Our car plants move parts on wheeled carts that people now push. We are tendering for a low, driverless towing vehicle (a tunnel AGV) that drives under a cart, couples to it and pulls it to the line.

1. Volume: 300 vehicles a year, all alike.
2. Carts weigh up to 500 kg laden and roll on four swivel castors. Their underside is 370 mm above the floor. We will fit a catch plate there, made to your drawing. Coupling and uncoupling must need no person, and the cart must follow squarely.
3. At most 2,200 mm long and 510 mm wide over everything that sticks out, and at most 300 kg, for our hoists.
4. At least 40 m/min with a full cart. It must start on 2° ramps and cross their sharp feet and crests without grounding or losing drive.
5. It runs nose first along our 50 mm magnetic floor tape, reads our floor tags and joins the plant Wi-Fi.
6. Eight hours' work without charging, at 24 V. Our stations stand on its left, with contact shoes 184 and 232 mm above the floor. It must also take a hand charger.
7. ISO 3691-4 applies. From full speed, laden and going down a ramp, it must stop within 1 m.
8. One fitter with hand tools must be able to free a dead vehicle from under a cart, with the cart left in place.
9. A wheel drive must be replaceable without disturbing the other one.
10. Floors are dry indoor concrete. People will put boxes and tools down on top of the vehicle.
11. Target price: 9,000 euros each.
12. We expect a general machine builder with welding, machining, sheet work, painting and electrical assembly. Castings, mouldings, forgings, gears, springs, heat treatment and circuit boards may come from suppliers.

The designer's answer:

**What the ramp asks of the wheels**

I take the vehicle at 275 kg, so 775 kg moves with a full cart. A 2° slope takes 775 × 9.81 × sin 2° = 265 N. Rolling at 2% takes 152 N, and starting at 0.2 m/s² takes 155 N. That is about 572 N at the floor.

The ramp's sharp foot matters as much. A vehicle 2 m long needs supports near both ends, and a wheel between them can hang in the air there.

**Fitting it under 370 mm**

The parts that need height go in a row: batteries in the tail, drives and coupling in the middle, electronics in front. The deck is 340 mm high and slopes down 60 mm toward the nose, so the touch panel and buttons stay below the cart.

With a single steered drive at one end, the other end would cut across curves. Two wheels on a middle axle steer by their speed difference, and four swivel casters carry the ends.

A motor in line with each wheel doesn't fit. At the 510 mm limit each side has 251 mm inside a 4 mm wall. A 50 mm wheel and a 150 mm motor leave 51 mm for reducer and bearings together. A right-angle reducer lets the motor lie lengthwise. A bevel-planetary unit would waste less power, but the price favours a worm unit.

**Keeping the driven wheels on the floor**

The casters touch the floor 934 mm behind the axle and 587 mm ahead of it. At the foot of the ramp a rigid axle would hang 934 × 587 / 1,521 × tan 2° = 12.6 mm up and lose all drive. So each wheel rides on its own trailing arm with 18 mm of travel each way.

The spring is compressed by 55 mm at 20 N/mm, which gives 1,100 N. It acts 85 mm from the pivot and the wheel 165 mm, so 567 N reaches the wheel. The drive's own weight adds an estimated 135 N. At the ramp's foot about 635 N remains of the 700 N.

The pivot lies 50 mm above the floor, so 50/165 = 0.3 of the tread force changes the wheel load. At axle height it would be 0.6, and braking would unload the wheels twice as much. The price is low ground clearance: the arms come down to 24 mm.

**Torque at each wheel**

Each 200 mm wheel needs 572 / 2 × 0.1 = 29 N m. A 400 W servo motor gives 1.27 N m × 40 × 0.7 = 35.6 N m through a 40:1 worm reducer. I rate it at 35 N m, or 700 N of pull from both. At 3,000 rpm the wheel turns at 75 rpm, which is 47 m/min.

The wheel load goes into two 6205 bearings in a housing bolted through the arm. At full pull the wheel takes about 810 N down and 350 N along, 880 N together. Its middle is 70.5 mm from the inner bearing and the bearings are 43 mm apart, so the outer one carries about 1.45 kN. A sideways skid at friction 0.5 would add 405 × 100 / 43 = 0.94 kN. Its static rating is near 7.8 kN. The tread is polyurethane, cured on a steel hub.

**A coupling that may miss**

The cart's castors all swivel, so one central pin would let it yaw. Two pins 364 mm apart hold it square. That is as far out as their guides fit inside the walls. They rise to 395 mm, 25 mm past the cart's underside. At 55 mm across they are much stronger than the pull needs: 700 N on one tip makes 3 MPa, and C45 bears 300.

A drive that forces the pins up would jam against the plate whenever the vehicle stops slightly off. Here two springs lift the pins' common yoke, and a motor crank only presses it down. A pin that misses waits under the plate until it finds its pocket. Each spring gives 0.73 N/mm × 110 mm = 80 N, against about 70 N of moving weight in all.

With the pins down, the springs press the yoke up with about 170 N net. Even on the crank's full 32 mm throw that is under 6 N m, and the gearmotor is rated at 8. Rubber buffers catch the yoke when a pin snaps into its pocket.

**A body without tooling**

At 300 a year, moulded covers on a frame would need tools that the price can't repay. The body is laser-cut S235: 4 mm side walls, a 3 mm deck and 6 mm cross walls, into which the level plates are tabbed. Sawn 40 mm square tubes stiffen the deck's edges. The nose is a separate weldment on two dowels and four M6 screws, so a damaged one can be changed.

Most round parts are turned; shafts, guide rods and tow pins are then ground where they fit other parts. The front cross wall is notched 260 mm wide around the tape sensor, which hangs on aluminium, so steel doesn't disturb the tape's field. Rubber strips on the lids protect the paint from boxes and tools.

**Eight hours, and a stop that ignores the PLC**

I estimate a mean of 200 W, or 1,600 Wh in eight hours. Two 12 V, 80 Ah sealed lead blocks would hold 1,920 Wh when new, but only 1,536 once they have aged to 80%. So I take 100 Ah blocks, with 2,400 Wh new and 1,920 at that age. They are 306 mm long instead of 260, and in their tray they still pass between the deck's rails, 352 mm apart. Together they weigh over 60 kg, so a hoist lowers them in. Lithium would be lighter, but on the estimated mass the 300 kg limit doesn't demand it and the price argues against it. Using 67% every day still wears lead, so the vehicle tops up at the stations between trips.

The stop button, safety edge and obstacle sensor act through a safety relay on brakes, drives and pin motor. The PLC has no part in it. At friction 0.5 the two drive wheels, with about 600 N on each, brake with 600 N. Rolling adds 152 N and the ramp takes back 265 N, so the laden vehicle slows by 487 / 775 = 0.63 m/s². From 0.79 m/s, with 0.15 s of delay, it stops in about 0.6 m. The sensor's field reaches 1.01 m beyond the bumper.

The battery's power cables and the chargers' control leads run along the left and the pin unit's cables along the right, over the yoke and through grommets. The motor leads rise in free bows that take up the arm's swing. Loops and three plugs let the front lid come off.

**Building it and getting it unstuck**

The cross plates slot into a front and a rear frame, which are welded between the side walls. After coating, the pin unit goes in before the drives. Each drive is then raised from below with its spring free. A long screw through the spring draws it shut, and the pivot shaft slides in through the wheel arch. The same steps in reverse take out one drive alone. Wheels, casters, floor sensors, nose, electrical plate, batteries and lids follow.

A dead vehicle is reached through the wheel arches. A knurled nut winds the pins down. Seven turns of a 27 mm spanner on each spring guide lift its wheel about 15 mm, and the vehicle rolls out on its casters. On a 2° ramp the slope beats the rolling drag, 265 N against 152, so the cart would run off as the pins go down, and the vehicle as its wheels lift. Each vehicle therefore comes with four chocks, and the fitter first sets one below each castor of the cart. A hand winch for the vehicle must be added before release, and set first too; where it hooks on and where it is anchored have to be worked out.

**Check against the brief**

- Volume: 300 a year, to be tested with a first series.
- Length: met, 1,990 mm of 2,200.
- Width: met, 457 mm of 510, from the charging bars on the left to the cover screws on the right.
- Mass: not shown; the estimate, about 275 kg, is only 8% under the 300 allowed. All pieces and cables must be summed, and the first vehicle weighed.
- Going under the cart: met on the level. The antenna is the highest point with the pins down, at 356 mm. Clearance and pin engagement at the ramp's foot and crest are to be tested with a cart.
- Speed: met, 47 m/min against 40.
- Starting on the ramp: torque met on the rating, 35 N m against 29. From rest a worm wastes more, which the short-time peak of 76 N m should cover; to be tested. Grip needs friction of about 0.4 and is to be tested on dusty floors.
- Grounding: met. The crest takes 11 of the arms' 24 mm and leaves about 13 mm.
- Keeping drive at foot and crest: met by calculation. They take 12.6 of the 18 mm of travel, and about 635 N stays on each wheel at the foot.
- Coupling without a person, and square following: to be tested. The catch plate's drawing is still missing; its pockets must be sized first.
- Tape, tags and Wi-Fi: provided; to be tested on site.
- Eight hours: met by calculation, on nominal capacity and the estimated 200 W, which is to be measured. New batteries hold 2,400 Wh against 1,600, and once they have aged to 80% they still hold 2 × 12 × 100 × 0.8 = 1,920 Wh.
- Charging: met, with bars at 184 and 232 mm and a hand charger's socket on the right.
- Stop: by calculation about 0.6 m of the 1 m allowed, 0.8 m without rolling drag; this and ISO 3691-4 are to be tested. A cart can cover the only stop button, so one within reach must be added; performance levels and a field as wide as the cart must be worked out.
- Dead vehicle and drive exchange: provided on the level, to be tried by a fitter; freeing a vehicle on a ramp is missed until the winch and its anchor are there.
- Boxes and tools on top: strips provided; wear to be tested. The buyer must be asked the boxes' weight, to work out how far the 3 mm lids bend.
- Price: not costed; to be priced against 9,000 euros. Lead batteries, worm reducers and untooled sheet metal serve it.
- Making: sheet work, welding, machining and painting suit the builder; treads, springs and output board come from suppliers. Plating isn't on the brief's list and must be agreed.

The weak spots are my own trade-offs: the low arms, a battery reserve that shrinks to 320 Wh with age, and front casters that keep only an estimated 89 N each at full pull, and about 48 N on the crest. Their loads must be weighed before release, and mass moved forward if one lifts. The model lacks the chocks, the hand winch, the second stop button and the catch plate.

design.py (build123d, millimetres) builds the pieces and their assembly, and ends with product, the parts list, where each made piece names the folder of its shop programs. Its other words: bodies: what moves as one, the first standing still; joins: how the copies of a body hold; joints: a tree, each at 0 in the pose drawn; stops: copies that meet at the end of a range; couples: gears, screws, belts and cables; followers: pushed along until they touch; rolls: how it runs on the floor; springs: their two ends; cables: drawn only; order: each copy with the way it comes from, and how far; show: about six seconds of the product at work; along: threaded on before the wire is fixed; carries: the load of its use; yearly: how many are made in a year; spec: the ratings, loads, sizes and flows of such a product; drives: what moves each axis; unit: two parts of one bought reducer or screw. Part 1 of 4:

FILE: design.py
"""Low-profile tunnel towing AGV: two sprung drive wheels, four casters and a pair of lifting tow pins."""

import math

from build123d import *


SIDES = (-1, 1)  # right, left; x points to the nose, and the origin lies on the floor under the drive axle
CLEAR = {3: 3.4, 4: 4.5, 5: 5.5, 6: 6.6, 8: 9, 10: 11}
PITCH = {3: 0.5, 4: 0.7, 5: 0.8, 6: 1, 8: 1.25, 10: 1.5, 12: 1.75, 20: 2.5}
FINE_PITCH = 1  # of the M12 sensors
SUNK_HEAD = 2.24  # head of an ISO 10642 screw, in diameters
CLINCH_HOLE = 8.7  # for an M6 clinch nut
DOWEL_D, DOWEL_L, DOWEL_SUNK = 5, 16, 8  # ISO 2338
DOWEL_SEAT, DOWEL_HOLE, DOWEL_DEEP = DOWEL_D - 0.02, DOWEL_D + 0.2, 11  # reamed for the press, drilled in the mating piece, depth of a blind seat


def grid(x, y, dx, dy):
    """The four corners of a hole pattern about (x, y)."""
    return [(x + i * dx / 2, y + j * dy / 2) for i in SIDES for j in SIDES]


def circle(d, count, start=45):
    """Points on a pitch circle."""
    return [(d / 2 * math.cos(a), d / 2 * math.sin(a)) for a in (math.radians(start + 360 * k / count) for k in range(count))]


# Body
TAIL, KINK, SEAM = -1035, 270, 760
HALF, SILL, DECK, BROW = 220, 35, 340, 280
WALL, SKIN, BULKHEAD, PAD = 4, 3, 6, 10  # plate gauges
INNER, UNDER_DECK = HALF - WALL, DECK - SKIN
SLOPE = math.degrees(math.atan2(DECK - BROW, SEAM - KINK))
ON_SLOPE = Pos(KINK, 0, DECK) * Rot(0, SLOPE, 0)
ARCH_HALF, ARCH_TOP, ARCH_R = 178, 230, 85
SKIN_BEND = 4
RAIL, RAIL_WALL = 40, 3  # square tube under the deck's edges
PIN_WALL_X, DRIVE_WALL_X, FRONT_WALL_X, BATTERY_WALL_X = -228, KINK - BULKHEAD, SEAM - BULKHEAD, -767  # rear faces of the cross walls
PIN_PAD_X = (-210, -85)
TAB_Y, TAB_W, TAB_L, TAB_PLAY = 160, 40, BULKHEAD - 1, 0.2  # the inner plates interlock
GROMMET_HOLE, SMALL_GROMMET_HOLE = 32, 16
BUNDLE_Y, CLIP_X, CLIP_D, CLIP_T, CLIP_FOOT = 118, -97, 25, 2.5, 24  # the two cable bundles and their P-clips
CLIP_SCREWS = [(CLIP_X, s * (BUNDLE_Y - CLIP_FOOT)) for s in SIDES]
BRIDGE_CLIP_Y = 80  # here the bundles pass between the spring guides
BRIDGE_CLIP_SCREWS = [(0, s * (BRIDGE_CLIP_Y - CLIP_FOOT)) for s in SIDES]
EYE_THREAD, EYE, EYE_LAND = 10, (45, 145), 22  # three DIN 580 eye bolts hoist the vehicle: one in the rear caster pad, two in the spring bridge, where their rings turn clear of the rails and the preload nuts
PIN_WALL_GROMMETS = [(s * BUNDLE_Y, 305) for s in SIDES]
MOTOR_GROMMET = (50, 300)  # high above the motor's sockets, so that the arm's swing bends their leads and doesn't pull them
DRIVE_WALL_GROMMETS = [(s * y, z) for y, z in ((BUNDLE_Y, 275), MOTOR_GROMMET) for s in SIDES]
NOSE_GROMMET = (-60, 235)
NOSE_SCREWS, NOSE_DOWELS = grid(0, 207, 300, 70), [(s * 120, 172) for s in SIDES]
COAX_Y, COAX_NOTCH = -112, (16, 30)  # open at the top, so that the antenna's lead comes away with the lid
VENT, VENTS = (60, 14), [(80 * (k - 1.5), 24) for k in range(4)]  # 33 cm2 of air inlet to the battery bay
VENT_NOTCH = 20  # in the pin bulkhead: 32 cm2 of outlet; IEC 62485-3 asks 28 for these cells
TAPE_CLEAR = 130  # half the notch that keeps steel away from the tape sensor
PORT_X, PORT_Z, PORT_SCREW_SPAN, PORT_COVER, PORT_COVER_T = -608, 208, 160, (240, 86), 2
PORT_OPENING = (120, 50)  # for the charging contacts, on either side
PORT_SCREWS = [(PORT_X + s * PORT_SCREW_SPAN / 2, PORT_Z) for s in SIDES]
INLET, INLET_FLANGE, INLET_SCREWS = (52, 34, 38), (60, 80, 6), [(0, s * 34) for s in SIDES]  # the hand charger's socket behind the cover

# Lids and what they carry
LID_HALF, LID_GAP, LID_R = 188, 1, 10
REAR_LID, FRONT_LID = (-1005, -223), (-129, 814)
LID_FLOAT = (4, 1)  # along and across: what the lid's slots and its gap at the nose take up of the welded lengths
FRONT_LID_CORNER = (30, 48)  # cut back to clear the tow pins
TONGUE, TONGUE_LAP = (40, 180), 10  # hooks the rear lid under the deck
LUG, LUG_HOLE = (85, 50), 17
NOSE_LID_X, REAR_LID_X = SEAM + BULKHEAD + LUG_HOLE, TAIL + WALL + LUG[0] - LUG_HOLE
STRIP_Y, STRIP_W, STRIP_T, REAR_STRIP = 130, 60, 1.5, (-885, -243)
CUP_D, CUP_H, CUP_SPIGOT, CUP_HOLE = 44, 5, 16, 16.4
DISH_D, DISH_RIM, DISH_MOUTH = 70, 2, 46  # the rear lid's finger pull
DISH_BODY, DISH_ROOM, DISH_FLOOR, DISH_DEEP = 64, 58, 22, 28  # it is undercut by 6 below its rim
CUP_X = -102
DECK_CUPS = [(CUP_X, s * STRIP_Y) for s in SIDES]
CART_SENSOR = (CUP_X, 0)
HANDLE_X, HANDLE_SPAN, HANDLE_H, HANDLE_D, HANDLE_R = 798, 116, 46, 10, 18
FERRULE_D, FERRULE_H, FERRULE_FLOOR = 18, 8, 2  # the collars at the handle's feet
ANTENNA = (792, -132)
PANEL_S, PANEL, PANEL_CUT = 345, (163, 226, 9), (138, 201)  # places on the slope are measured down it from the kink
PANEL_SCREWS = grid(PANEL_S, 0, 151, 214)
BUTTON_HOLE = 22.3  # IEC 60947-5-1 mounting hole
BUTTONS = [(279 + 46 * k, 150) for k in range(4)]
BREAKER, BREAKER_CUT, BREAKER_SCREW_SPAN = (325, -150), (46, 37), 60
BREAKER_SCREWS = [(BREAKER[0] + s * BREAKER_SCREW_SPAN / 2, BREAKER[1]) for s in SIDES]

# Nose
RECESS_X, SHELF, EAVE = 790, 88, 208
NOSE_R, CHIN_X, BROW_X, BROW_LEAN = 625, 890, 884, 18
CHIN_CENTRE = CHIN_X - NOSE_R
BROW_AXIS = Pos(BROW_X - NOSE_R / math.cos(math.radians(BROW_LEAN)), 0, EAVE) * Rot(0, -BROW_LEAN, 0)
LAMP_Y, LAMP_Z, LAMP_RISE, LAMP, LAMP_SCREW_SPAN = 135, 244, 6, (142, 32, 5), 124
EDGE_Z, EDGE_H, EDGE_DEPTH, EDGE_CAP = 67, 42, 65, 14
EDGE_SCREW_ANGLES = (-16.5, -5.5, 5.5, 16.5)
SCANNER, SCANNER_X, SCANNER_Z = (52, 110, 56), 798, 158
EAR_Z, EAR_FOOT_Y, EAR_FOOT_SPAN, EAR_SCREWS_X = 139, 74, 60, (815, 838)

# Drive wheels and suspension
WHEEL_D, HUB_D, WHEEL_W, WHEEL_Y = 200, 150, 50, 156
AXLE_Z = WHEEL_D / 2
HUB_SEAT, HUB_RECESS_D, HUB_FACE_Y, PULLER_PCD, PULLER_ANGLE = (168, 200), 52, 204, 72, 23
SHAFT_D, SHAFT_START, COLLAR_D = 25, 15, 31
KEY_W, KEY_H, KEY_SUNK, KEYWAY_TO = 8, 7, 4, 15.8  # DIN 6885 key for a 25 mm shaft
KEYS = ((50, 50), (184, 28))  # middle and length, in the reducer and in the hub
REDUCER_Y, REDUCER_W, WORM_RISE, MOTOR_X, RATIO = 48.5, 87, 50, 80, 40  # size 50 worm reducer
REDUCER_PILOT, REDUCER_PCD, MOTOR_PILOT, MOTOR_PCD = 70, 85, 50, 70  # its output face, and the 60 mm servo flange
ARM_Y, ARM_T = REDUCER_Y + REDUCER_W / 2, 12
HOUSING_Y, HOUSING_FLANGE, HOUSING_D, HOUSING_END = 96, (105, 10), 66, 164
BEARING_D, BEARING_W, BEARINGS_Y = 52, 15, (103, 146)  # 6205
BEARING_SEAT = BEARING_D - 0.01  # K7
SPACER_L = BEARINGS_Y[1] - BEARINGS_Y[0] - BEARING_W
PIVOT_X, PIVOT_Z, PIVOT_D = 165, 50, 20  # low and far ahead, so that only 0.3 of the pull turns into wheel load
LUG_Y, LUG_TAB_Z, LUG_TOP = (10, 125), 80, 120  # each arm has its own shaft in two lugs, which a reamer reaches from that side's arch
LUGS_Y = sorted(s * y for s in SIDES for y in LUG_Y)
BOSS_D, BUSH, BUSH_PRESS, BOSS_PLAY = 35, (25, 20, 30, 2.5), 0.045, 1
BOSS_L = LUG_Y[1] - LUG_Y[0] - PAD - 2 * BUSH[3] - BOSS_PLAY
KEEPER_RISE, KEEPER_PLAY = 24, 0.2  # an end washer on the outer lug stands in a slot of the shaft, and keeps it from sliding or turning
END_WASHER_D, END_WASHER_T = 34, 6
SWING = 6.2  # degrees each way, 18 mm at the wheel; the foot and the crest of a 2 degree slope take 13
COIL_X, COIL_Y, COIL_D, COIL_WIRE, COIL_TURNS, COIL_FREE = 80, 128, 42, 6, 14, 181  # 20 N/mm: 700 N on the wheel, 630 at the foot of the slope
SEAT_Z, SEAT, SEAT_POCKET, SEAT_HOLE = 55, (52, 48), 3, 20
BRIDGE_Z, BRIDGE_W, BRIDGE_T, BRIDGE_LEG = 232, 45, 20, 30
COIL_Z, COIL_L = SEAT_Z + PAD - SEAT_POCKET, 126
GUIDE_Z = COIL_Z + COIL_L
GUIDE_FLANGE, GUIDE_HEX, STEM_D, STEM_NUT = (44, 6), (27, 14), 20, (30, 10)
# The droop screw is the spring's compressor too: it finds 13 mm of thread with the spring free, and draws it shut before the pivot shaft goes in or after it is out.
DROOP_L, DROOP_SLEEVE, DROOP_WASHER, BUFFER_D = 140, (14, 80), (34, 3), 26


def seat_height(z, x, angle):
    """Height at x of the seat's face that lies at z when the arm is level."""
    return PIVOT_Z + (z - PIVOT_Z) / math.cos(math.radians(angle)) + (PIVOT_X - x) * math.tan(math.radians(angle))


DROOP_Z = round(seat_height(SEAT_Z, COIL_X - DROOP_WASHER[0] / 2, -SWING), 1) - DROOP_WASHER[1]
BUFFER_Z = round(seat_height(COIL_Z, COIL_X - BUFFER_D / 2, SWING), 1)
GUIDE_FOOT = DROOP_Z + DROOP_WASHER[1] + DROOP_SLEEVE[1]

# Casters
CASTER_D, CASTER_H, CASTER_TRAIL, CASTER_HOLES = 100, 130, 35, (80, 60)
CASTERS = [(x, s * 125) for x in (-899, 622) for s in SIDES]

# Tow pins
PIN_X, PIN_D, STROKE, PIN_L = -152, 55, 55, 123
PIN_Y = 182  # as far out as a guide fits inside the wall
OVERRUN = 2  # of the yoke, from the crank's lower dead centre to its lower stop
# A pin that finds its catch lets the yoke fly up with 8 J at most. Two rubber buffers of 160 N/mm are its upper stop and take that in 7 mm; roller and pin guides stand 9 mm off.
YOKE_BUFFER, BUFFER_STUD, BUFFER_GAP = (50, 50, 3), 14, 9  # diameter, height and steel plate; length of its M10 stud
YOKE_BUFFERS = [(-155, s * 48) for s in SIDES]
YOKE_Z, YOKE_W, YOKE_HEEL = DECK + STROKE - PIN_L - PAD, 50, PIN_X - 45
PIN_BUSH_PRESS, GUIDE_LIP = 0.08, PIN_D + 2  # the bush is trapped between the guide's lip and the pad
PIN_BUSH, GUIDE_BLOCK, GUIDE_SCREW_SPAN = (60, 40), (84, 66, 46), (66, 46)
GUIDE_SCREWS = [p for s in SIDES for p in grid(PIN_X, s * PIN_Y, *GUIDE_SCREW_SPAN)]
GUIDE_DOWELS = [(s * 36, 0) for s in SIDES]
PIN_SHOULDER, PIN_FLOAT, PIN_DOWEL_R = 12, (1.5, 0.5), 18  # each pin floats on a shoulder screw, sideways and endways, and so follows its own bush
ROD_X, ROD_Y, ROD_D, ROD_HOLE = -180, 90, 14, 14.25  # the yoke's guide rods, close to the roller's line, and their holes in the pin pad
ROD_SEAT = 10  # each rod's ground spigot stands in a hole of the ledge that is reamed in the sleeves' jig
SLEEVE_D, SLEEVE_L, SLEEVE_PROUD, SLEEVE_BUSH, ROD_WASHER = 22, 125, 6, (16, 20), (23, 4)
SLEEVE_Z = YOKE_Z + PAD + SLEEVE_PROUD - SLEEVE_L
ROD_Z = SLEEVE_Z - STROKE - OVERRUN
LEDGE_Z, LEDGE_T = ROD_Z - ROD_WASHER[1], 5
LEDGE_SCREWS = [(s * 45, LEDGE_Z + 48) for s in SIDES]
# Hand release: a threaded rod hangs from the yoke through the ledge's tongue. Its knurled nut, reached through either wheel arch, winds the pins down without power,
# and cages the lift springs on the bench; in service it is run down tight on its stop nut.
RELEASE_X, RELEASE_L, RELEASE_HOLE, RELEASE_Z, RELEASE_TONGUE = -145, 130, 14, 190, 50
KNURLED_NUT, THIN_NUT = (40, 10, 20, 13), (16, 5)  # knob and collar; across flats and height, both M10
LIFT_D, LIFT_WIRE, LIFT_TURNS, LIFT_FREE = 30, 2.5, 26, 280  # 81 N each with the pins up, against 70 N of weight in all
THROW, ROLLER_D, CRANK_X, CRANK_T, CRANK_BORE, CRANK_R = (STROKE + BUFFER_GAP) / 2, 19, PIN_WALL_X + 16, 13, 12, (15, 10)
CRANK_Z = YOKE_Z + PAD + BUFFER_GAP + ROLLER_D / 2 - THROW
GEARMOTOR_PILOT, GEARMOTOR_PCD, GEARMOTOR_L = 28, 45, 151  # 56 mm planetary gearhead, motor and brake
STUD_D, STUD_L, STUD_THREAD, STUD_SEAT = 8, 20, 10, 8.02  # cam follower CF8 and its reamed hole
PIN_SWITCHES = [(-130, YOKE_Z + PAD / 2 - down) for down in (0, STROKE)]
FLAG_R, FLAG_W = 53, 12  # the crank's flag stands before one of two switches at each dead centre
CRANK_SWITCHES = [(s * FLAG_R, CRANK_Z) for s in SIDES]

# Batteries and electrics
BATTERY, BATTERY_X = (168, 306, 210), -570
BATTERY_GAP, TRAY_H, HOLD, HOLD_WEB = 4, 292, (110, 34), 12  # room round each block; the tray's hand holds stand above the blocks
BATTERIES_X = [BATTERY_X + s * (BATTERY[0] + BATTERY_GAP) / 2 for s in SIDES]
TRAY_HALF = (BATTERY[0] + 1.5 * BATTERY_GAP, BATTERY[1] / 2 + BATTERY_GAP)
TRAY_TAB_X, TRAY_TAB = 100, (80, 35)  # the tray's four side tabs
SPONGE = (70, 24, 6)  # pads that fill the gaps and take up blocks 1.5 over or under size
FLOOR_Z = SILL + BULKHEAD
TIE_Y, CLAMP_BAR = 160, (40, 340, 6)
TIE_RODS = [(BATTERY_X, s * TIE_Y) for s in SIDES]
PLATE_X, PLATE, PLATE_T, PLATE_GAP = 510, (380, 340), 4, 12
PLATE_Z = CASTER_H + PAD + PLATE_GAP + PLATE_T
PLATE_SCREWS = grid(PLATE_X, 0, 350, 300)
FLOOR_SENSORS_X, HANGER_W, HANGER_SCREW, HANGER_HOLES = (742, 420), 220, (-20, 98), (50, 62)
GLANDS = [(730, -140), (295, -140)]
DIN_X, DIN_L, DIN_H = 470, 336, 7.5  # EN 60715 top hat rail
BOARD_AT, BOARD, BOARD_T, STANDOFF_L = (578, -88), (110, 120), 1.6, 10
BOARD_HOLES = [(s * 50, k * 54) for s in SIDES for k in (-1, 0, 1)]
SOCKETS = [(-27, 18 * (2 - k)) for k in range(5)] + [(35, -36), (35, 12), (35, 40)]  # right brake, left brake, pin brake, lamps, horn; supply, commands, safety contacts
# Screwed units: the span of their two M4 screws, which lie along y, and their places
DRIVER_SPAN, DRIVERS = 118, [(372, s * 72) for s in SIDES]
CONTACTOR_SPAN, MAIN_CONTACTOR, CHARGE_CONTACTOR = 66, (570, 100), (-295, 120)
RADIO_SPAN, RADIO = 100, (665, -80)
HORN_SPAN, HORN = 66, (668, 78)
FUSE_SPAN, FUSE = 84, (-365, 85)
PLUG_SPAN, PLUG, LID_PLUG = 60, (-315, -80), (580, 10)  # the lid's half draws off forward, between radio and horn, with 119 mm free
CONNECTOR_SPAN, LID_CONNECTOR = 44, (631, 139)
DIN_SCREWS = [(DIN_X, s * 140) for s in SIDES]
PLATE_UNITS = [*((p, DRIVER_SPAN) for p in DRIVERS), (MAIN_CONTACTOR, CONTACTOR_SPAN), (RADIO, RADIO_SPAN), (HORN, HORN_SPAN), (LID_PLUG, PLUG_SPAN), (LID_CONNECTOR, CONNECTOR_SPAN)]
FLOOR_UNITS = [(CHARGE_CONTACTOR, CONTACTOR_SPAN), (FUSE, FUSE_SPAN), (PLUG, PLUG_SPAN)]
PLATE_UNIT_SCREWS, FLOOR_UNIT_SCREWS = ([(x, y + s * span / 2) for (x, y), span in units for s in SIDES] for units in (PLATE_UNITS, FLOOR_UNITS))

LOW = (Align.CENTER, Align.CENTER, Align.MIN)
HIGH = (Align.CENTER, Align.CENTER, Align.MAX)
AHEAD = (Align.MIN, Align.CENTER, Align.CENTER)
FORE, AFT, DOWN = Rot(0, 90, 0), Rot(0, -90, 0), Rot(180, 0, 0)
OUT = {s: Rot(-90 * s, 0, 0) for s in SIDES}
UPRIGHT, ACROSS = Rot(90, 0, 0), Plane.YZ.location


def outline(corners, plane=Plane.XY):
    """A sketch through corners (u, v) or (u, v, radius)."""
    with BuildSketch() as sketch:
        Polygon(*(c[:2] for c in corners), align=None)
        for u, v, radius in (c for c in corners if len(c) == 3):
            fillet(sketch.vertices().sort_by_distance((u, v, 0))[0], radius)
    face = sketch.sketch.face()
    return plane * (face if face.normal_at().Z > 0 else -face)


def turned(corners):
    """The half section (radius, z) of a round piece."""
    return outline(corners, Plane.XZ)


def folded(line, t, radius, plane=Plane.XZ):
    """The section of a bent sheet: one face follows the line, and the metal lies to its right."""
    points = [Vector(*p) for p in line]
    ways = [(b - a).normalized() for a, b in zip(points, points[1:])]
    near, far = [], []
    for k, p in enumerate(points):
        a, b = ways[max(k - 1, 0)], ways[min(k, len(ways) - 1)]
        q = p + Vector(a.Y + b.Y, -a.X - b.X) * (t / (1 + a.dot(b)))
        turn = a.cross(b).Z
        radii = ((), ()) if abs(turn) < 1e-9 else ((radius,), (radius + t,)) if turn > 0 else ((radius + t,), (radius,))
        near.append((p.X, p.Y, *radii[0]))
        far.append((q.X, q.Y, *radii[1]))
    return outline(near + far[::-1], plane)


def holes(points, d, depth=None, on=Location()):
    """Holes square to the plane that on places."""
    with Locations(*(on * Pos(*p) for p in points)):
        Hole(d / 2, depth)


def window(centre, size, radius, on=Location(), depth=20):
    """A rectangular cut-out with round corners."""
    corners = [(centre[0] + i * size[0] / 2, centre[1] + j * size[1] / 2, radius) for i, j in ((-1, -1), (1, -1), (1, 1), (-1, 1))]
    extrude(on * outline(corners), depth, both=True, mode=Mode.SUBTRACT)


def tapped(d, depth, at):
    """A blind tapped hole down from at: the thread, then the core hole with the drill's point."""
    core, deep = (d - PITCH[d]) / 2, depth + 3 * PITCH[d]
    section = turned([(0, 0), (d / 2, 0), (d / 2, -depth), (core, -depth), (core, -deep), (0, -deep - 0.6 * core)])
    revolve(at * section, Axis.Z.located(at), mode=Mode.SUBTRACT)


def dowel_seat(at):
    """A blind reamed hole down from at, with the drill's point."""
    r = DOWEL_SEAT / 2
    revolve(at * turned([(0, 0), (r, 0), (r, -DOWEL_DEEP), (0, -DOWEL_DEEP - 0.6 * r)]), Axis.Z.located(at), mode=Mode.SUBTRACT)


def tabs(x, length, thick):
    """Two tabs that stand out along x from a level plate's edge."""
    with Locations(*((x + length / 2, s * TAB_Y) for s in SIDES)):
        Box(abs(length), TAB_W, thick, align=LOW)


def slots(points, wide, high):
    """Slots or notches in a cross wall for tabs of that size."""
    with Locations(*points):
        Box(wide + TAB_PLAY, high + TAB_PLAY, 4 * BULKHEAD, mode=Mode.SUBTRACT)


def tab_slots(z, thick):
    """For the tabs of the level plate whose underside lies at z."""
    slots([(s * TAB_Y, z + thick / 2) for s in SIDES], TAB_W, thick)


def span(x0, x1, half):
    return [(x0, -half), (x1, -half), (x1, half), (x0, half)]


def brow_x(y, z, radius=NOSE_R):
    """Where the leaning brow lies at (y, z)."""
    lean = math.radians(BROW_LEAN)
    return BROW_AXIS.position.X + (math.sqrt(radius**2 - y**2) - (z - EAVE) * math.sin(lean)) / math.cos(lean)


def chin_x(y, radius=NOSE_R):
    return CHIN_CENTRE + math.sqrt(radius**2 - y**2)


def bowed(back, side, middle):
    """A plan between the cheeks, from x = back to an arc."""
    with BuildSketch() as sketch:
        with BuildLine():
            Polyline((side, INNER), (back, INNER), (back, -INNER), (side, -INNER))
            ThreePointArc((side, -INNER), (middle, 0), (side, INNER))
        make_face()
    return sketch.sketch


def rear_lid_plan():
    return outline([(*p, LID_R) for p in span(*REAR_LID, LID_HALF)])


def front_lid_plan(end):
    right = [(FRONT_LID[0], FRONT_LID_CORNER[1] - LID_HALF), (FRONT_LID[0] + FRONT_LID_CORNER[0], -LID_HALF), (end, -LID_HALF)]
    return outline([(x, s * y, LID_R) for s, corners in ((1, right), (-1, right[::-1])) for x, y in corners])


def lamp_place(s):
    """On the brow, square to it, with x along the lamp, whose outer end rises."""
    spot = Vector(brow_x(LAMP_Y, LAMP_Z), s * LAMP_Y, LAMP_Z)
    normal = Plane(BROW_AXIS).x_dir * math.sqrt(NOSE_R**2 - LAMP_Y**2) + Vector(0, s * LAMP_Y, 0)
    return Plane(spot, Vector(0, 0, 1).cross(normal), normal).location * Rot(0, 0, s * LAMP_RISE)


def on_chin(angle, radius):
    """On the chin's arc, with z toward its centre."""
    return Pos(CHIN_CENTRE, 0, EDGE_Z) * Rot(0, 0, angle) * Pos(radius, 0, 0) * AFT


LAMP_SCREWS = [(s * LAMP_SCREW_SPAN / 2, 0) for s in SIDES]
DECK_LINE = [(KINK, DECK), (SEAM, BROW)]


# ---- Welded body; its plates are drawn from the vehicle's datum


def make_side_wall():
    with BuildPart() as wall:
        arch = [(-ARCH_HALF, SILL), (-ARCH_HALF, ARCH_TOP, ARCH_R), (ARCH_HALF, ARCH_TOP, ARCH_R), (ARCH_HALF, SILL)]
        extrude(outline([(TAIL, SILL), *arch, (SEAM, SILL), *DECK_LINE[::-1], (TAIL, DECK)]), WALL)
        window((PORT_X, PORT_Z), PORT_OPENING, 8)
        holes(PORT_SCREWS, CLINCH_HOLE)
        with Locations(*((PORT_X + x, PORT_Z + z, WALL) for x, z in INLET_SCREWS)):
            CounterSinkHole(CLEAR[4] / 2, SUNK_HEAD * 4 / 2, counter_sink_angle=90)
    return wall.part


def make_tail_wall():
    with BuildPart() as wall:
        Box(2 * INNER, DECK - SILL, WALL, align=(Align.CENTER, Align.MIN, Align.MIN))
    return wall.part


def make_deck():
    with BuildPart() as deck:
        end = (ON_SLOPE * Pos(math.dist(*DECK_LINE), 0, 0)).position
        extrude(folded([(TAIL + WALL, DECK), (KINK, DECK), (end.X, end.Z)], SKIN, SKIN_BEND), INNER, both=True)
        for plan in (rear_lid_plan(), front_lid_plan(CHIN_X)):
            extrude(Face(plan.outer_wire().offset_2d(LID_GAP)), DECK + 1, both=True, mode=Mode.SUBTRACT)
        holes([(PIN_X, s * PIN_Y) for s in SIDES], PIN_D + 2)
    return deck.part


def rail(length, mitre=0):
    """Square tube along x; its top face starts at the origin, and both ends lean by mitre."""
    with BuildPart() as tube:
        with BuildSketch(Plane.YZ.offset(-RAIL)):
            with Locations((0, -RAIL / 2)):
                RectangleRounded(RAIL, RAIL, 2 * RAIL_WALL)
                RectangleRounded(RAIL - 2 * RAIL_WALL, RAIL - 2 * RAIL_WALL, RAIL_WALL, mode=Mode.SUBTRACT)
        extrude(amount=length + 2 * RAIL)
        way = Vector(1, 0, 0).rotate(Axis.Y, -mitre)
        split(bisect_by=Plane((0, 0, 0), z_dir=way))
        split(bisect_by=Plane((length, 0, 0), z_dir=-way))
    return tube.part


SLOPE_RAIL_AT = SKIN * math.tan(math.radians(SLOPE))
RAIL_LENGTHS = {"rear": PIN_WALL_X - TAIL - WALL, "middle": DRIVE_WALL_X - PIN_PAD_X[1], "slope": (FRONT_WALL_X - KINK) / math.cos(math.radians(SLOPE))}


def make_rear_rail():
    return rail(RAIL_LENGTHS["rear"])


def make_middle_rail():
    return rail(RAIL_LENGTHS["middle"])


def make_slope_rail():
    return rail(RAIL_LENGTHS["slope"], SLOPE)


def make_battery_wall():
    with BuildPart() as wall:
        Box(2 * INNER, CASTER_H + PAD - SILL, BULKHEAD, align=(Align.CENTER, Align.MIN, Align.MIN))
        for vent in VENTS:
            window(vent, VENT, 3)
        tab_slots(0, BULKHEAD)
        tab_slots(CASTER_H - SILL, PAD)
    return wall.part


def make_battery_floor():
    with BuildPart() as floor:
        extrude(outline(span(BATTERY_WALL_X + BULKHEAD, PIN_WALL_X, INNER)), BULKHEAD)
        tabs(BATTERY_WALL_X + BULKHEAD, -TAB_L, BULKHEAD)
        tabs(PIN_WALL_X, TAB_L, BULKHEAD)
        holes(TIE_RODS, 6)
        holes(FLOOR_UNIT_SCREWS, 4)
    return floor.part


def make_pin_bulkhead():
    notch, low = TONGUE[1] / 2 + 3, UNDER_DECK - VENT_NOTCH
    with BuildPart() as wall:
        top = [(INNER, UNDER_DECK), (notch, UNDER_DECK), (notch, low, 3), (-notch, low, 3), (-notch, UNDER_DECK), (-INNER, UNDER_DECK)]
        extrude(outline([(-INNER, SILL), (INNER, SILL), *top]), BULKHEAD)
        holes(PIN_WALL_GROMMETS, GROMMET_HOLE)
        holes([(0, CRANK_Z)], GEARMOTOR_PILOT + 0.3)
        with Locations(*(Pos(x, CRANK_Z + y, BULKHEAD) for x, y in circle(GEARMOTOR_PCD, 4))):
            CounterSinkHole(CLEAR[5] / 2, SUNK_HEAD * 5 / 2, counter_sink_angle=90)
        holes(PIN_SWITCHES + CRANK_SWITCHES, 12)
        holes(LEDGE_SCREWS, 6)
        tab_slots(SILL, BULKHEAD)
        tab_slots(UNDER_DECK - PAD, PAD)
    return wall.part


def make_drive_bulkhead():
    with BuildPart() as wall:
        extrude(outline([(-INNER, SILL), (INNER, SILL), (INNER, UNDER_DECK - 0.2), (-INNER, UNDER_DECK - 0.2)]), BULKHEAD)
        holes(DRIVE_WALL_GROMMETS, GROMMET_HOLE)
        tab_slots(CASTER_H, PAD)
        slots([(y, LUG_TAB_Z) for y in LUGS_Y], PAD, TAB_W)
        slots([(s * (INNER - BRIDGE_LEG / 4), BRIDGE_Z + BRIDGE_T / 2) for s in SIDES], BRIDGE_LEG / 2, BRIDGE_T)
    return wall.part


def coax_notch():
    window((COAX_Y, BROW - SKIN), (COAX_NOTCH[0], 2 * COAX_NOTCH[1]), 6)


def make_front_bulkhead():
    top = BROW - SKIN - 0.2
    with BuildPart() as wall:
        notch = [(-TAPE_CLEAR, SILL), (-TAPE_CLEAR, SHELF, 10), (TAPE_CLEAR, SHELF, 10), (TAPE_CLEAR, SILL)]
        extrude(outline([(-INNER, SILL), *notch, (INNER, SILL), (INNER, top), (-INNER, top)]), BULKHEAD)
        holes([NOSE_GROMMET], GROMMET_HOLE)
        holes(NOSE_SCREWS, CLEAR[6])
        holes(NOSE_DOWELS, DOWEL_HOLE)
        tab_slots(CASTER_H, PAD)
        coax_notch()
    return wall.part


def make_rear_caster_pad():
    with BuildPart() as pad:
        extrude(outline(span(TAIL + WALL, BATTERY_WALL_X, INNER)), PAD)
        tabs(BATTERY_WALL_X, TAB_L, PAD)
        holes([p for c in CASTERS[:2] for p in grid(*c, *CASTER_HOLES)], 8)
        holes([(CASTERS[0][0], 0)], EYE_THREAD)
    return pad.part


HANGER_SCREWS = [(x + HANGER_SCREW[0], s * HANGER_SCREW[1]) for x in FLOOR_SENSORS_X for s in SIDES]


def make_front_caster_pad():
    with BuildPart() as pad:
        extrude(outline(span(KINK, FRONT_WALL_X, INNER)), PAD)
        tabs(KINK, -TAB_L, PAD)
        tabs(FRONT_WALL_X, TAB_L, PAD)
        holes([p for c in CASTERS[2:] for p in grid(*c, *CASTER_HOLES)], 8)
        holes(PLATE_SCREWS + HANGER_SCREWS, 6)
        holes(GLANDS, 12)
    return pad.part


def make_pin_pad():
    with BuildPart() as pad:
        extrude(outline(span(*PIN_PAD_X, INNER)), PAD)
        tabs(PIN_PAD_X[0], PIN_WALL_X + BULKHEAD - TAB_L - PIN_PAD_X[0], PAD)
        holes([(PIN_X, s * PIN_Y) for s in SIDES], PIN_D + 2)
        holes(GUIDE_SCREWS + DECK_CUPS, 8)
        holes([(PIN_X + x, s * PIN_Y) for s in SIDES for x, _ in GUIDE_DOWELS], DOWEL_HOLE)
        holes([(ROD_X, s * ROD_Y) for s in SIDES], ROD_HOLE)
        holes(YOKE_BUFFERS, 10)
        holes([CART_SENSOR], 12)
        holes(CLIP_SCREWS, 5)
    return pad.part


def make_spring_bridge():
    """Its two legs reach forward along the side walls into notches of the drive bulkhead."""
    half, reach, leg, tab = BRIDGE_W / 2, DRIVE_WALL_X - COIL_X, INNER - BRIDGE_LEG, INNER - BRIDGE_LEG / 2
    with BuildPart() as bridge:
        corner = (EYE[0] + EYE_LAND, EYE[1] - EYE_LAND)
        left = [(half, corner[1], 10), (*corner, 12), (corner[0], leg, 10), (reach, leg), (reach, tab), (reach + TAB_L, tab), (reach + TAB_L, INNER), (-half, INNER)]
        extrude(outline([*left, *((c[0], -c[1], *c[2:]) for c in left[::-1])]), BRIDGE_T)
        holes([(0, s * COIL_Y) for s in SIDES], STEM_D)
        holes([(EYE[0], s * EYE[1]) for s in SIDES], EYE_THREAD)
        holes(BRIDGE_CLIP_SCREWS, 5)
    return bridge.part


def make_pivot_lug():
    reach = DRIVE_WALL_X - PIVOT_X
    with BuildPart() as lug:
        extrude(outline([(-26, -26, 20), (reach, SILL - PIVOT_Z), (reach, LUG_TOP - PIVOT_Z), (-26, KEEPER_RISE + 12, 20)]), PAD / 2, both=True)
        with Locations((reach, LUG_TAB_Z - PIVOT_Z)):
            Box(TAB_L, TAB_W, PAD, align=AHEAD)
        Hole(PIVOT_D / 2)
        holes([(0, KEEPER_RISE)], 8)
    return lug.part


def make_lid_lug():
    with BuildPart() as lug:
        extrude(outline(span(-LUG_HOLE, LUG[0] - LUG_HOLE, LUG[1] / 2)), PAD)
        Hole(4)
    return lug.part


def make_port_cover():
    with BuildPart() as cover:
        with BuildSketch():
            RectangleRounded(*PORT_COVER, 12)
        extrude(amount=PORT_COVER_T)
        holes([(s * PORT_SCREW_SPAN / 2, 0) for s in SIDES], CLEAR[6])
    return cover.part


# ---- Nose


def make_nose_cheek():
    y, inside = HALF - 1, NOSE_R - SKIN
    front = [(chin_x(y, inside), SILL), (chin_x(y, inside), SHELF), (RECESS_X, SHELF, SKIN_BEND), (RECESS_X, EAVE, SKIN_BEND), (brow_x(y, EAVE, inside), EAVE), (brow_x(y, BROW, inside), BROW)]
    with BuildPart() as cheek:
        extrude(outline([(SEAM, SILL), *front, (SEAM, BROW)]), WALL)
    return cheek.part


EAR_FOOT_HOLES = [k * EAR_FOOT_SPAN / 2 for k in (-1, 0, 1)]
EAR_FOOT_SCREWS = [(s * EAR_FOOT_Y, EAR_Z + z) for s in SIDES for z in EAR_FOOT_HOLES]


def make_nose_channel():
    inside, middle = NOSE_R - SKIN - 0.1, (SHELF + EAVE) / 2
    with BuildPart() as channel:
        extrude(folded([(CHIN_X, EAVE), (RECESS_X, EAVE), (RECESS_X, SHELF), (CHIN_X, SHELF)], SKIN, SKIN_BEND), INNER, both=True)
        with BuildPart(mode=Mode.INTERSECT):
            extrude(bowed(SEAM, chin_x(INNER, inside), chin_x(0, inside)), middle, dir=(0, 0, 1))
            extrude(Pos(0, 0, middle) * bowed(SEAM, brow_x(INNER, EAVE + SKIN, inside), brow_x(0, EAVE + SKIN, inside)), middle, dir=(0, 0, 1))
        holes(EAR_FOOT_SCREWS, 3, on=ACROSS, depth=RECESS_X + 1)
        holes([(0, SCANNER_Z)], SMALL_GROMMET_HOLE, on=ACROSS, depth=RECESS_X + 1)  # scanner's cable
    return channel.part


def make_nose_top():
    inside = NOSE_R - SKIN - 0.1
    with BuildPart() as top:
        extrude(bowed(SEAM, brow_x(INNER, BROW - 1, inside), brow_x(0, BROW - 1, inside)), SKIN, dir=(0, 0, 1))
        window((SEAM, 0), (2 * (FRONT_LID[1] + LID_FLOAT[0] - SEAM), 2 * (LID_HALF + LID_GAP)), LID_R + LID_GAP)
    return top.part


def make_nose_back():
    with BuildPart() as back:
        extrude(outline([(-INNER, SHELF), (INNER, SHELF), (INNER, BROW - SKIN), (-INNER, BROW - SKIN)]), BULKHEAD)
        holes([NOSE_GROMMET], GROMMET_HOLE + 12)
        holes(NOSE_SCREWS, 6)
        holes(NOSE_DOWELS, DOWEL_SEAT)
        coax_notch()
    return back.part


def make_brow():
    foot = EAVE + SKIN * math.sin(math.radians(BROW_LEAN))
    with BuildPart() as form:
        with Locations(BROW_AXIS):
            Cylinder(NOSE_R, 2 * DECK, rotation=(0, 0, 180))
        with Locations((SEAM, 0, (foot + BROW) / 2)):
            Box(HALF, 2 * HALF, BROW - foot, align=AHEAD, mode=Mode.INTERSECT)
    with BuildPart() as brow:
        thicken(form.faces().filter_by(GeomType.CYLINDER)[0], -SKIN)
        for s in SIDES:
            holes(LAMP_SCREWS, 3, 20, lamp_place(s))
            holes([(0, 0)], 10, 20, lamp_place(s))  # lamp's lead
    return brow.part


def make_chin():
    angle = math.degrees(math.asin(HALF / NOSE_R))
    with BuildPart() as chin:
        section = turned([(NOSE_R - SKIN, SILL), (NOSE_R, SILL), (NOSE_R, SHELF), (NOSE_R - SKIN, SHELF)])
        revolve(Pos(CHIN_CENTRE, 0, 0) * Rot(0, 0, -angle) * section, Axis((CHIN_CENTRE, 0, 0), (0, 0, 1)), 2 * angle)
        for a in EDGE_SCREW_ANGLES:
            holes([(0, 0)], CLEAR[5], 10, on_chin(a, NOSE_R))
        holes([(0, 0)], 10, 10, on_chin(0, NOSE_R))  # safety edge's lead
    return chin.part


def make_scanner_ear():
    """Its foot lies on the recess wall (x = 0), its arm on the scanner's side (y = 0)."""
    foot_y, arm_w, foot_h = EAR_FOOT_Y - SCANNER[1] / 2, 22, EAR_FOOT_SPAN + 20
    with BuildPart() as ear:
        extrude(folded([(EAR_SCREWS_X[1] - RECESS_X + 9, 0), (0, 0), (0, foot_y + 9)], SKIN, SKIN_BEND, Plane.XY), arm_w / 2, both=True)
        with BuildSketch(Plane.YZ):
            with Locations((foot_y, 0)):
                RectangleRounded(18, foot_h, 4)
        extrude(amount=SKIN)
        holes([(foot_y, z) for z in EAR_FOOT_HOLES], CLEAR[3], on=ACROSS)
        holes([(x - RECESS_X, 0) for x in EAR_SCREWS_X], CLEAR[4], on=UPRIGHT)
    return ear.part


# ---- Lids


def make_rear_lid():
    with BuildPart() as lid:
        extrude(rear_lid_plan(), SKIN)
        holes([(REAR_LID_X, 0)], DISH_BODY + 0.4)
    return lid.part


def make_lid_tongue():
    with BuildPart() as tongue:
        with BuildSketch():
            RectangleRounded(*TONGUE, 5)
        extrude(amount=SKIN)
    return tongue.part


HANDLE_SCREWS = [(HANDLE_X, s * HANDLE_SPAN / 2) for s in SIDES]


def make_front_lid():
    with BuildPart() as lid:
        extrude(folded([(FRONT_LID[0], DECK), *DECK_LINE, (FRONT_LID[1], BROW)], SKIN, SKIN_BEND), LID_HALF, both=True)
        extrude(front_lid_plan(FRONT_LID[1]), DECK + 1, mode=Mode.INTERSECT)
        holes([CART_SENSOR], 14)
        along, across = (CUP_HOLE + 2 * v for v in LID_FLOAT)
        holes(DECK_CUPS[:1], CUP_HOLE)
        window(DECK_CUPS[1], (CUP_HOLE, across), CUP_SPIGOT / 2, Pos(0, 0, DECK))
        window((NOSE_LID_X, 0), (along, across), CUP_SPIGOT / 2, Pos(0, 0, BROW))
        holes(HANDLE_SCREWS, CLEAR[5])
        holes([ANTENNA], CLEAR[6])
        window((PANEL_S, 0), PANEL_CUT, 2, ON_SLOPE)
        holes(PANEL_SCREWS, CLEAR[4], on=ON_SLOPE)
        holes(BUTTONS, BUTTON_HOLE, on=ON_SLOPE)
        window(BREAKER, BREAKER_CUT, 1.5, ON_SLOPE)
        holes(BREAKER_SCREWS, CLEAR[3], on=ON_SLOPE)
    return lid.part


def make_rear_strip():
    with BuildPart() as strip:
        extrude(outline(span(*REAR_STRIP, STRIP_W / 2)), STRIP_T)
    return strip.part


def front_strip(s):
    """A wear strip that follows the front lid and clears what the lid carries on that side."""
    line = [(FRONT_LID[1] - 2, BROW), *DECK_LINE[::-1], (CUP_X, DECK)]
    with BuildPart() as strip:
        extrude(Pos(0, s * STRIP_Y, 0) * folded(line, STRIP_T, 12), STRIP_W / 2, both=True)
        holes(DECK_CUPS, CUP_D + 1)
        window((PANEL_S, 0), (PANEL[0] + 2, PANEL[1] + 2), 4, ON_SLOPE)
        if s > 0:
            window(((BUTTONS[0][0] + BUTTONS[-1][0]) / 2, BUTTONS[0][1]), (BUTTONS[-1][0] - BUTTONS[0][0] + 31, 31), 5, ON_SLOPE)
        else:
            window(BREAKER, (BREAKER_SCREW_SPAN + 12, BREAKER_CUT[1] + 2), 3, ON_SLOPE)
            holes([ANTENNA], 17)
    return strip.part


def make_right_strip():
    return front_strip(-1)


def make_left_strip():
    return front_strip(1)


def sink(top):
    """Half section of an M8 hole with the countersink of ISO 10642, from the face at top."""
    return [(9, top), (CLEAR[8] / 2, top - 4.5)]


SPIGOT_Z = 0.5 - SKIN
CUP_PROFILE = [(CLEAR[8] / 2, SPIGOT_Z), (CUP_SPIGOT / 2, SPIGOT_Z), (CUP_SPIGOT / 2, 0), (CUP_D / 2, 0), (CUP_D / 2, 2), (CUP_D / 2 - 6, CUP_H), *sink(CUP_H)]
DISH_OUTSIDE = [(DISH_BODY / 2 - 1, -DISH_DEEP), (DISH_BODY / 2, 1 - DISH_DEEP), (DISH_BODY / 2, 0), (DISH_D / 2, 0), (DISH_D / 2, DISH_RIM - 1), (DISH_D / 2 - 1, DISH_RIM)]
DISH_LIP = [(DISH_MOUTH / 2 + 2, DISH_RIM), (DISH_MOUTH / 2, 0), (DISH_MOUTH / 2, -SKIN)]
DISH_PROFILE = [(CLEAR[8] / 2, -DISH_DEEP), *DISH_OUTSIDE, *DISH_LIP, (DISH_ROOM / 2, -SKIN), (DISH_ROOM / 2, -DISH_FLOOR), *sink(-DISH_FLOOR)]


def make_lid_cup():
    with BuildPart() as cup:
        revolve(turned(CUP_PROFILE))
    return cup.part


def make_lid_dish():
    with BuildPart() as dish:
        revolve(turned(DISH_PROFILE))
    return dish.part


HANDLE_TAP = 12


def make_handle():
    half = HANDLE_SPAN / 2
    with BuildPart() as handle:
        with BuildLine():
            FilletPolyline((0, -half, 0), (0, -half, HANDLE_H), (0, half, HANDLE_H), (0, half, 0), radius=HANDLE_R)
        with BuildSketch():
            with Locations((0, -half)):
                Circle(HANDLE_D / 2)
        sweep()
        for s in SIDES:
            tapped(5, HANDLE_TAP, Pos(0, s * half) * DOWN)
    return handle.part


FERRULE_BORE = HANDLE_D + 0.5
FERRULE_OUTSIDE = [(FERRULE_BORE / 2 + 1.25, FERRULE_H), (FERRULE_D / 2, FERRULE_H / 2), (FERRULE_D / 2, 0)]


def make_handle_ferrule():
    with BuildPart() as ferrule:
        revolve(turned([(0, FERRULE_H), *FERRULE_OUTSIDE, (0, 0)]))
        with Locations((0, 0, FERRULE_H)):
            CounterBoreHole(CLEAR[5] / 2, FERRULE_BORE / 2, FERRULE_H - FERRULE_FLOOR)
    return ferrule.part


# ---- Drive and suspension; round pieces lie along z, which is the distance from the vehicle's middle


def make_swing_arm():
    nose, pivot = PIVOT_X + 28, PIVOT_Z - AXLE_Z
    with BuildPart() as arm:
        extrude(outline([(-60, -58, 45), (nose, pivot - 28, 26), (nose, pivot + 22, 20), (35, 62, 60), (-60, 62, 45)]), ARM_T)
        Hole(REDUCER_PILOT / 2)
        holes(circle(REDUCER_PCD, 4), CLEAR[8])
        holes([(PIVOT_X, pivot)], BOSS_D + 0.3)
    return arm.part


BOSS_PROFILE = [(BUSH[0] / 2, 0.8), (BUSH[0] / 2 + 0.8, 0), (BOSS_D / 2 - 1, 0), (BOSS_D / 2, 1), (BOSS_D / 2, BOSS_L - 1), (BOSS_D / 2 - 1, BOSS_L), (BUSH[0] / 2 + 0.8, BOSS_L), (BUSH[0] / 2, BOSS_L - 0.8)]


def make_pivot_boss():
    with BuildPart() as boss:
        revolve(turned(BOSS_PROFILE))
    return boss.part


def make_spring_seat():
    with BuildPart() as seat:
        Box(*SEAT, PAD, align=LOW)
        Hole(SEAT_HOLE / 2)
        holes([(0, 0, PAD)], COIL_D + 1, SEAT_POCKET)
    return seat.part


PIVOT_START, KEEPER_Y = LUG_Y[0] - PAD / 2, LUG_Y[1] + PAD / 2
PIVOT_L, PIVOT_FIT, PIVOT_LEAD, END_TAP = KEEPER_Y - PIVOT_START + 2 * END_WASHER_T, PIVOT_D - 0.04, 3, 18
KEEPER_SLOT = (KEEPER_RISE - END_WASHER_D / 2 - KEEPER_PLAY, KEEPER_Y - PIVOT_START + END_WASHER_T / 2, END_WASHER_T + 2 * KEEPER_PLAY)  # floor, middle and width


def make_pivot_shaft():
    """The thread in its outer end takes a puller."""
    r, (floor, middle, wide) = PIVOT_FIT / 2, KEEPER_SLOT
    with BuildPart() as shaft:
        revolve(turned([(0, 0), (r - 1, 0), (r, PIVOT_LEAD), (r, PIVOT_L - 1), (r - 1, PIVOT_L), (0, PIVOT_L)]))
        with Locations((floor, 0, middle)):
            Box(PIVOT_D, PIVOT_D, wide, align=AHEAD, mode=Mode.SUBTRACT)
        tapped(8, END_TAP, Pos(0, 0, PIVOT_L))
    return shaft.part


WASHER_PROFILE = [(CLEAR[8] / 2, 0), (END_WASHER_D / 2, 0), (END_WASHER_D / 2, END_WASHER_T - 1), (END_WASHER_D / 2 - 1, END_WASHER_T), *sink(END_WASHER_T)]


def make_end_washer():
    with BuildPart() as washer:
        revolve(turned(WASHER_PROFILE))
    return washer.part


BORE_CLIP, SHAFT_CLIP = (55, 2.15), (23.9, 1.3)  # grooves of DIN 472 52 x 2 and DIN 471 25 x 1.2
LIP_D, FLANGE_Y, BEARING_END = 46, ARM_Y + ARM_T, BEARINGS_Y[1] + BEARING_W
SPIGOT_R, FLANGE_R, FLANGE_FACE = (REDUCER_PILOT - 0.04) / 2, HOUSING_FLANGE[0] / 2, FLANGE_Y + HOUSING_FLANGE[1]
HOUSING_SPIGOT = [(SPIGOT_R - 1, HOUSING_Y), (SPIGOT_R, HOUSING_Y + 1), (SPIGOT_R, FLANGE_Y), (FLANGE_R, FLANGE_Y)]
HOUSING_BARREL = [(HOUSING_D / 2 - 1, HOUSING_END), (HOUSING_D / 2, HOUSING_END - 1), (HOUSING_D / 2, FLANGE_FACE), (FLANGE_R - 1, FLANGE_FACE), (FLANGE_R, FLANGE_FACE - 1)]
HOUSING_BORE = [(BEARING_SEAT / 2 + 0.8, HOUSING_Y), (BEARING_SEAT / 2, HOUSING_Y + 0.8), (BEARING_SEAT / 2, BEARING_END), (LIP_D / 2, BEARING_END), (LIP_D / 2, HOUSING_END)]


def make_bearing_housing():
    with BuildPart() as housing:
        revolve(turned([*HOUSING_SPIGOT, *HOUSING_BARREL[::-1], *HOUSING_BORE[::-1]]))
        with Locations((0, 0, BEARINGS_Y[0])):
            Cylinder(BORE_CLIP[0] / 2, BORE_CLIP[1], align=HIGH, mode=Mode.SUBTRACT)
        holes(circle(REDUCER_PCD, 4), CLEAR[8])
    return housing.part


def ring(outside, bore, length):
    with BuildPart() as tube:
        Cylinder(outside / 2, length, align=LOW)
        Hole(bore / 2)
    return tube.part


INNER_SPACER, OUTER_SPACER = (COLLAR_D, SHAFT_D + 0.2), (BEARING_D - 0.2, LIP_D)


def make_inner_spacer():
    return ring(*INNER_SPACER, SPACER_L)


def make_outer_spacer():
    return ring(*OUTER_SPACER, SPACER_L)


SHAFT_END = HUB_SEAT[1] - 0.5
SHAFT_FITS = {"reducer": SHAFT_D - 0.04, "bearings": SHAFT_D + 0.01, "hub": SHAFT_D - 0.02}

def make_wheel_shaft():
    a, b, c = (d / 2 for d in SHAFT_FITS.values())
    with BuildPart() as shaft:
        steps = [(a, BEARINGS_Y[0]), (b, BEARINGS_Y[0]), (b, BEARING_END), (COLLAR_D / 2, BEARING_END), (COLLAR_D / 2, HUB_SEAT[0]), (c, HUB_SEAT[0])]
        revolve(turned([(0, SHAFT_START), (a - 1, SHAFT_START), (a, SHAFT_START + 1), *steps, (c, SHAFT_END - 1), (c - 1, SHAFT_END), (0, SHAFT_END)]))
        groove = (BEARINGS_Y[0] - SHAFT_CLIP[1], BEARINGS_Y[0])
        revolve(turned([(SHAFT_CLIP[0] / 2, groove[0]), (SHAFT_D, groove[0]), (SHAFT_D, groove[1]), (SHAFT_CLIP[0] / 2, groove[1])]), mode=Mode.SUBTRACT)
        for middle, length in KEYS:
            with BuildSketch(Plane.YZ.offset(SHAFT_D / 2 - KEY_SUNK)):
                with Locations((0, middle)):
                    SlotOverall(length, KEY_W, rotation=90)
            extrude(amount=KEY_H, mode=Mode.SUBTRACT)
        tapped(8, END_TAP, Pos(0, 0, SHAFT_END))
    return shaft.part


HUB_DISH_D, PULLER_TAP, HUB_INSET = 126, 14, WHEEL_Y + WHEEL_W - HUB_FACE_Y
HUB_BACK_Y = WHEEL_Y + HUB_INSET


def make_wheel_hub():
    bore, rim, back = SHAFT_D / 2, HUB_D / 2, HUB_BACK_Y
    with BuildPart() as hub:
        revolve(turned([(bore, HUB_SEAT[0] + 0.8), (bore + 0.8, HUB_SEAT[0]), (HUB_DISH_D / 2, HUB_SEAT[0]), (HUB_DISH_D / 2, back), (rim, back), (rim, HUB_FACE_Y),
                        (HUB_RECESS_D / 2, HUB_FACE_Y), (HUB_RECESS_D / 2, HUB_SEAT[1]), (bore, HUB_SEAT[1])]))
        Box(KEYWAY_TO, KEY_W, 2 * HALF, align=AHEAD, mode=Mode.SUBTRACT)
        for p in circle(PULLER_PCD, 2, PULLER_ANGLE):
            tapped(8, PULLER_TAP, Pos(*p, HUB_FACE_Y))
    return hub.part


def make_tread():
    near, far, inset = WHEEL_Y, WHEEL_Y + WHEEL_W, HUB_INSET
    with BuildPart() as tread:
        revolve(turned([(HUB_D / 2, near + inset), (HUB_D / 2 + inset, near), (AXLE_Z, near, 8), (AXLE_Z, far, 8), (HUB_D / 2 + inset, far), (HUB_D / 2, far - inset)]))
    return tread.part


def coil(outer, wire, fitted):
    return ring(outer, outer - 2 * wire, fitted)


def make_wheel_spring():
    return coil(COIL_D, COIL_WIRE, COIL_L)


def make_lift_spring():
    return coil(LIFT_D, LIFT_WIRE, YOKE_Z - LEDGE_Z)


GUIDE_SPIGOT, GUIDE_NECK, GUIDE_BORE, GUIDE_TAP = (COIL_D - 2 * COIL_WIRE - 1, 12), (16.4, 5), 12, 20
HEX_TOP = GUIDE_FLANGE[1] + GUIDE_HEX[1]
GUIDE_THREAD = (HEX_TOP + GUIDE_NECK[1], BRIDGE_Z + BRIDGE_T + 2 * STEM_NUT[1] + 6 - GUIDE_Z)
GUIDE_LOWER = [(BUFFER_D / 2, GUIDE_FOOT - GUIDE_Z), (BUFFER_D / 2, -GUIDE_SPIGOT[1] - 2), (GUIDE_SPIGOT[0] / 2, -GUIDE_SPIGOT[1]), (GUIDE_SPIGOT[0] / 2, 0), (GUIDE_FLANGE[0] / 2, 0), (GUIDE_FLANGE[0] / 2, GUIDE_FLANGE[1])]
GUIDE_STEM = [(STEM_D / 2 - 2, GUIDE_THREAD[1]), (STEM_D / 2, GUIDE_THREAD[1] - 2), (STEM_D / 2, GUIDE_THREAD[0])]


def make_spring_guide():
    """The spring bears under its flange (z = 0). Two nuts, jammed on its M20 stem, keep the preload: the guide is screwed down until they seat on the bridge.
    A 27 mm spanner reaches its hexagon through the wheel arch; seven turns up lift the wheel 15 mm by the droop screw, and a dead vehicle rolls on its casters."""
    foot, (low, top), neck, bore = GUIDE_FOOT - GUIDE_Z, GUIDE_THREAD, GUIDE_NECK[0] / 2, GUIDE_BORE / 2
    with BuildPart() as guide:
        inside = [(bore, top), (bore, foot + GUIDE_TAP), (5, foot + GUIDE_TAP - 0.6), (5, foot)]
        revolve(turned([*GUIDE_LOWER, (neck, GUIDE_FLANGE[1]), (neck, low), *GUIDE_STEM[::-1], *inside]))
        with BuildSketch(Plane.XY.offset(GUIDE_FLANGE[1])):
            RegularPolygon(GUIDE_HEX[0] / 2, 6, major_radius=False)
            Circle(bore, mode=Mode.SUBTRACT)
        extrude(amount=GUIDE_HEX[1])
    return guide.part


# ---- Tow pins

PIN_FIT, PIN_TAP, PIN_CHAMFER = PIN_D - 0.15, 22, 2.5  # the play leaves room for the chrome and for the bush's closing in its seat
PIN_RECESS = (PIN_SHOULDER + 0.2, PIN_SHOULDER - PAD - PIN_FLOAT[1])  # the shoulder screw seats here


def make_tow_pin():
    r = PIN_FIT / 2
    with BuildPart() as pin:
        revolve(turned([(0, 0), (r - 1, 0), (r, 1), (r, PIN_L - PIN_CHAMFER), (r - PIN_CHAMFER, PIN_L), (0, PIN_L)]))
        tapped(10, PIN_TAP, DOWN)
        holes([(0, 0)], *PIN_RECESS)
        dowel_seat(Pos(PIN_DOWEL_R, 0) * DOWN)  # the dowel holds the pin while its screw is driven
    return pin.part


def make_pin_guide():
    with BuildPart() as guide:
        Box(*GUIDE_BLOCK, align=HIGH)
        CounterBoreHole(GUIDE_LIP / 2, PIN_BUSH[0] / 2, PIN_BUSH[1])
        chamfer(guide.edges().filter_by(GeomType.CIRCLE).sort_by(Axis.Z)[-1], 0.8)
        holes(grid(0, 0, *GUIDE_SCREW_SPAN), CLEAR[8])
        for p in GUIDE_DOWELS:
            dowel_seat(Pos(*p))
    return guide.part


def make_yoke():
    half, end, heel = YOKE_W / 2, PIN_Y + YOKE_W / 2, YOKE_HEEL - PIN_X
    with BuildPart() as yoke:
        left = [(half, end, 20), (-half, end, 20), (-half, 152, 5), (heel, 140, 5)]
        extrude(outline([*left, *((x, -y, r) for x, y, r in left[::-1])]), PAD)
        holes([(0, s * PIN_Y) for s in SIDES], PIN_SHOULDER + PIN_FLOAT[0])
        holes([(0, s * (PIN_Y - PIN_DOWEL_R)) for s in SIDES], DOWEL_D + PIN_FLOAT[0])
        holes([(ROD_X - PIN_X, s * ROD_Y) for s in SIDES], SLEEVE_D + 0.3)
        holes([(RELEASE_X - PIN_X, 0)], 10)
    return yoke.part


SLEEVE_PROFILE = [(SLEEVE_BUSH[0] / 2, 0.6), (SLEEVE_BUSH[0] / 2 + 0.6, 0), (SLEEVE_D / 2 - 1, 0), (SLEEVE_D / 2, 1), (SLEEVE_D / 2, SLEEVE_L - 1), (SLEEVE_D / 2 - 1, SLEEVE_L), (SLEEVE_BUSH[0] / 2 + 0.6, SLEEVE_L), (SLEEVE_BUSH[0] / 2, SLEEVE_L - 0.6)]


def make_yoke_sleeve():
    """With a bush at each end it guides the yoke, so that a push on one pin can't cock it. It is welded from above; the spring bears below."""
    with BuildPart() as sleeve:
        revolve(turned(SLEEVE_PROFILE))
    return sleeve.part


ROD_FIT, ROD_L = ROD_D - 0.08, UNDER_DECK - 2 - ROD_Z
ROD_SPIGOT = (ROD_SEAT - 0.02, ROD_WASHER[1] + LEDGE_T - 0.5)


def make_spring_rod():
    """Its shoulder (z = 0) stands on a thick washer, which centres the spring and is the yoke's lower stop."""
    r, spigot, foot = ROD_FIT / 2, ROD_SPIGOT[0] / 2, -ROD_SPIGOT[1]
    with BuildPart() as rod:
        revolve(turned([(0, foot), (spigot - 0.5, foot), (spigot, foot + 0.5), (spigot, 0), (r, 0), (r, ROD_L - 1), (r - 1, ROD_L), (0, ROD_L)]))
        tapped(6, END_TAP, Pos(0, 0, foot) * DOWN)
    return rod.part


def make_spring_ledge():
    """A channel: its shelf carries the rods and springs, and the release nut bears under its tongue."""
    back, low, top, tip = PIN_WALL_X + BULKHEAD, LEDGE_Z - LEDGE_T, RELEASE_Z + LEDGE_T, RELEASE_X + 17
    with BuildPart() as ledge:
        extrude(folded([(ROD_X + 20, low), (back, low), (back, top), (tip, top)], LEDGE_T, 6), ROD_Y + 18, both=True)
        left = [(ROD_Y + 18, low - 1), (ROD_Y + 18, LEDGE_Z + 30, 10), (RELEASE_TONGUE / 2, top - 28, 10), (RELEASE_TONGUE / 2, top + 1)]
        extrude(outline([*left, *((-c[0], *c[1:]) for c in left[::-1])], Plane.YZ), -back + 1, both=True, mode=Mode.INTERSECT)
        holes([(ROD_X, s * ROD_Y) for s in SIDES], ROD_SEAT)
        holes([(RELEASE_X, 0, top)], RELEASE_HOLE, 2 * LEDGE_T)
        holes(LEDGE_SCREWS, CLEAR[6], on=ACROSS)
    return ledge.part


CRANK_KEY = (4, 7.8)  # DIN 6885 keyway for a 12 mm shaft
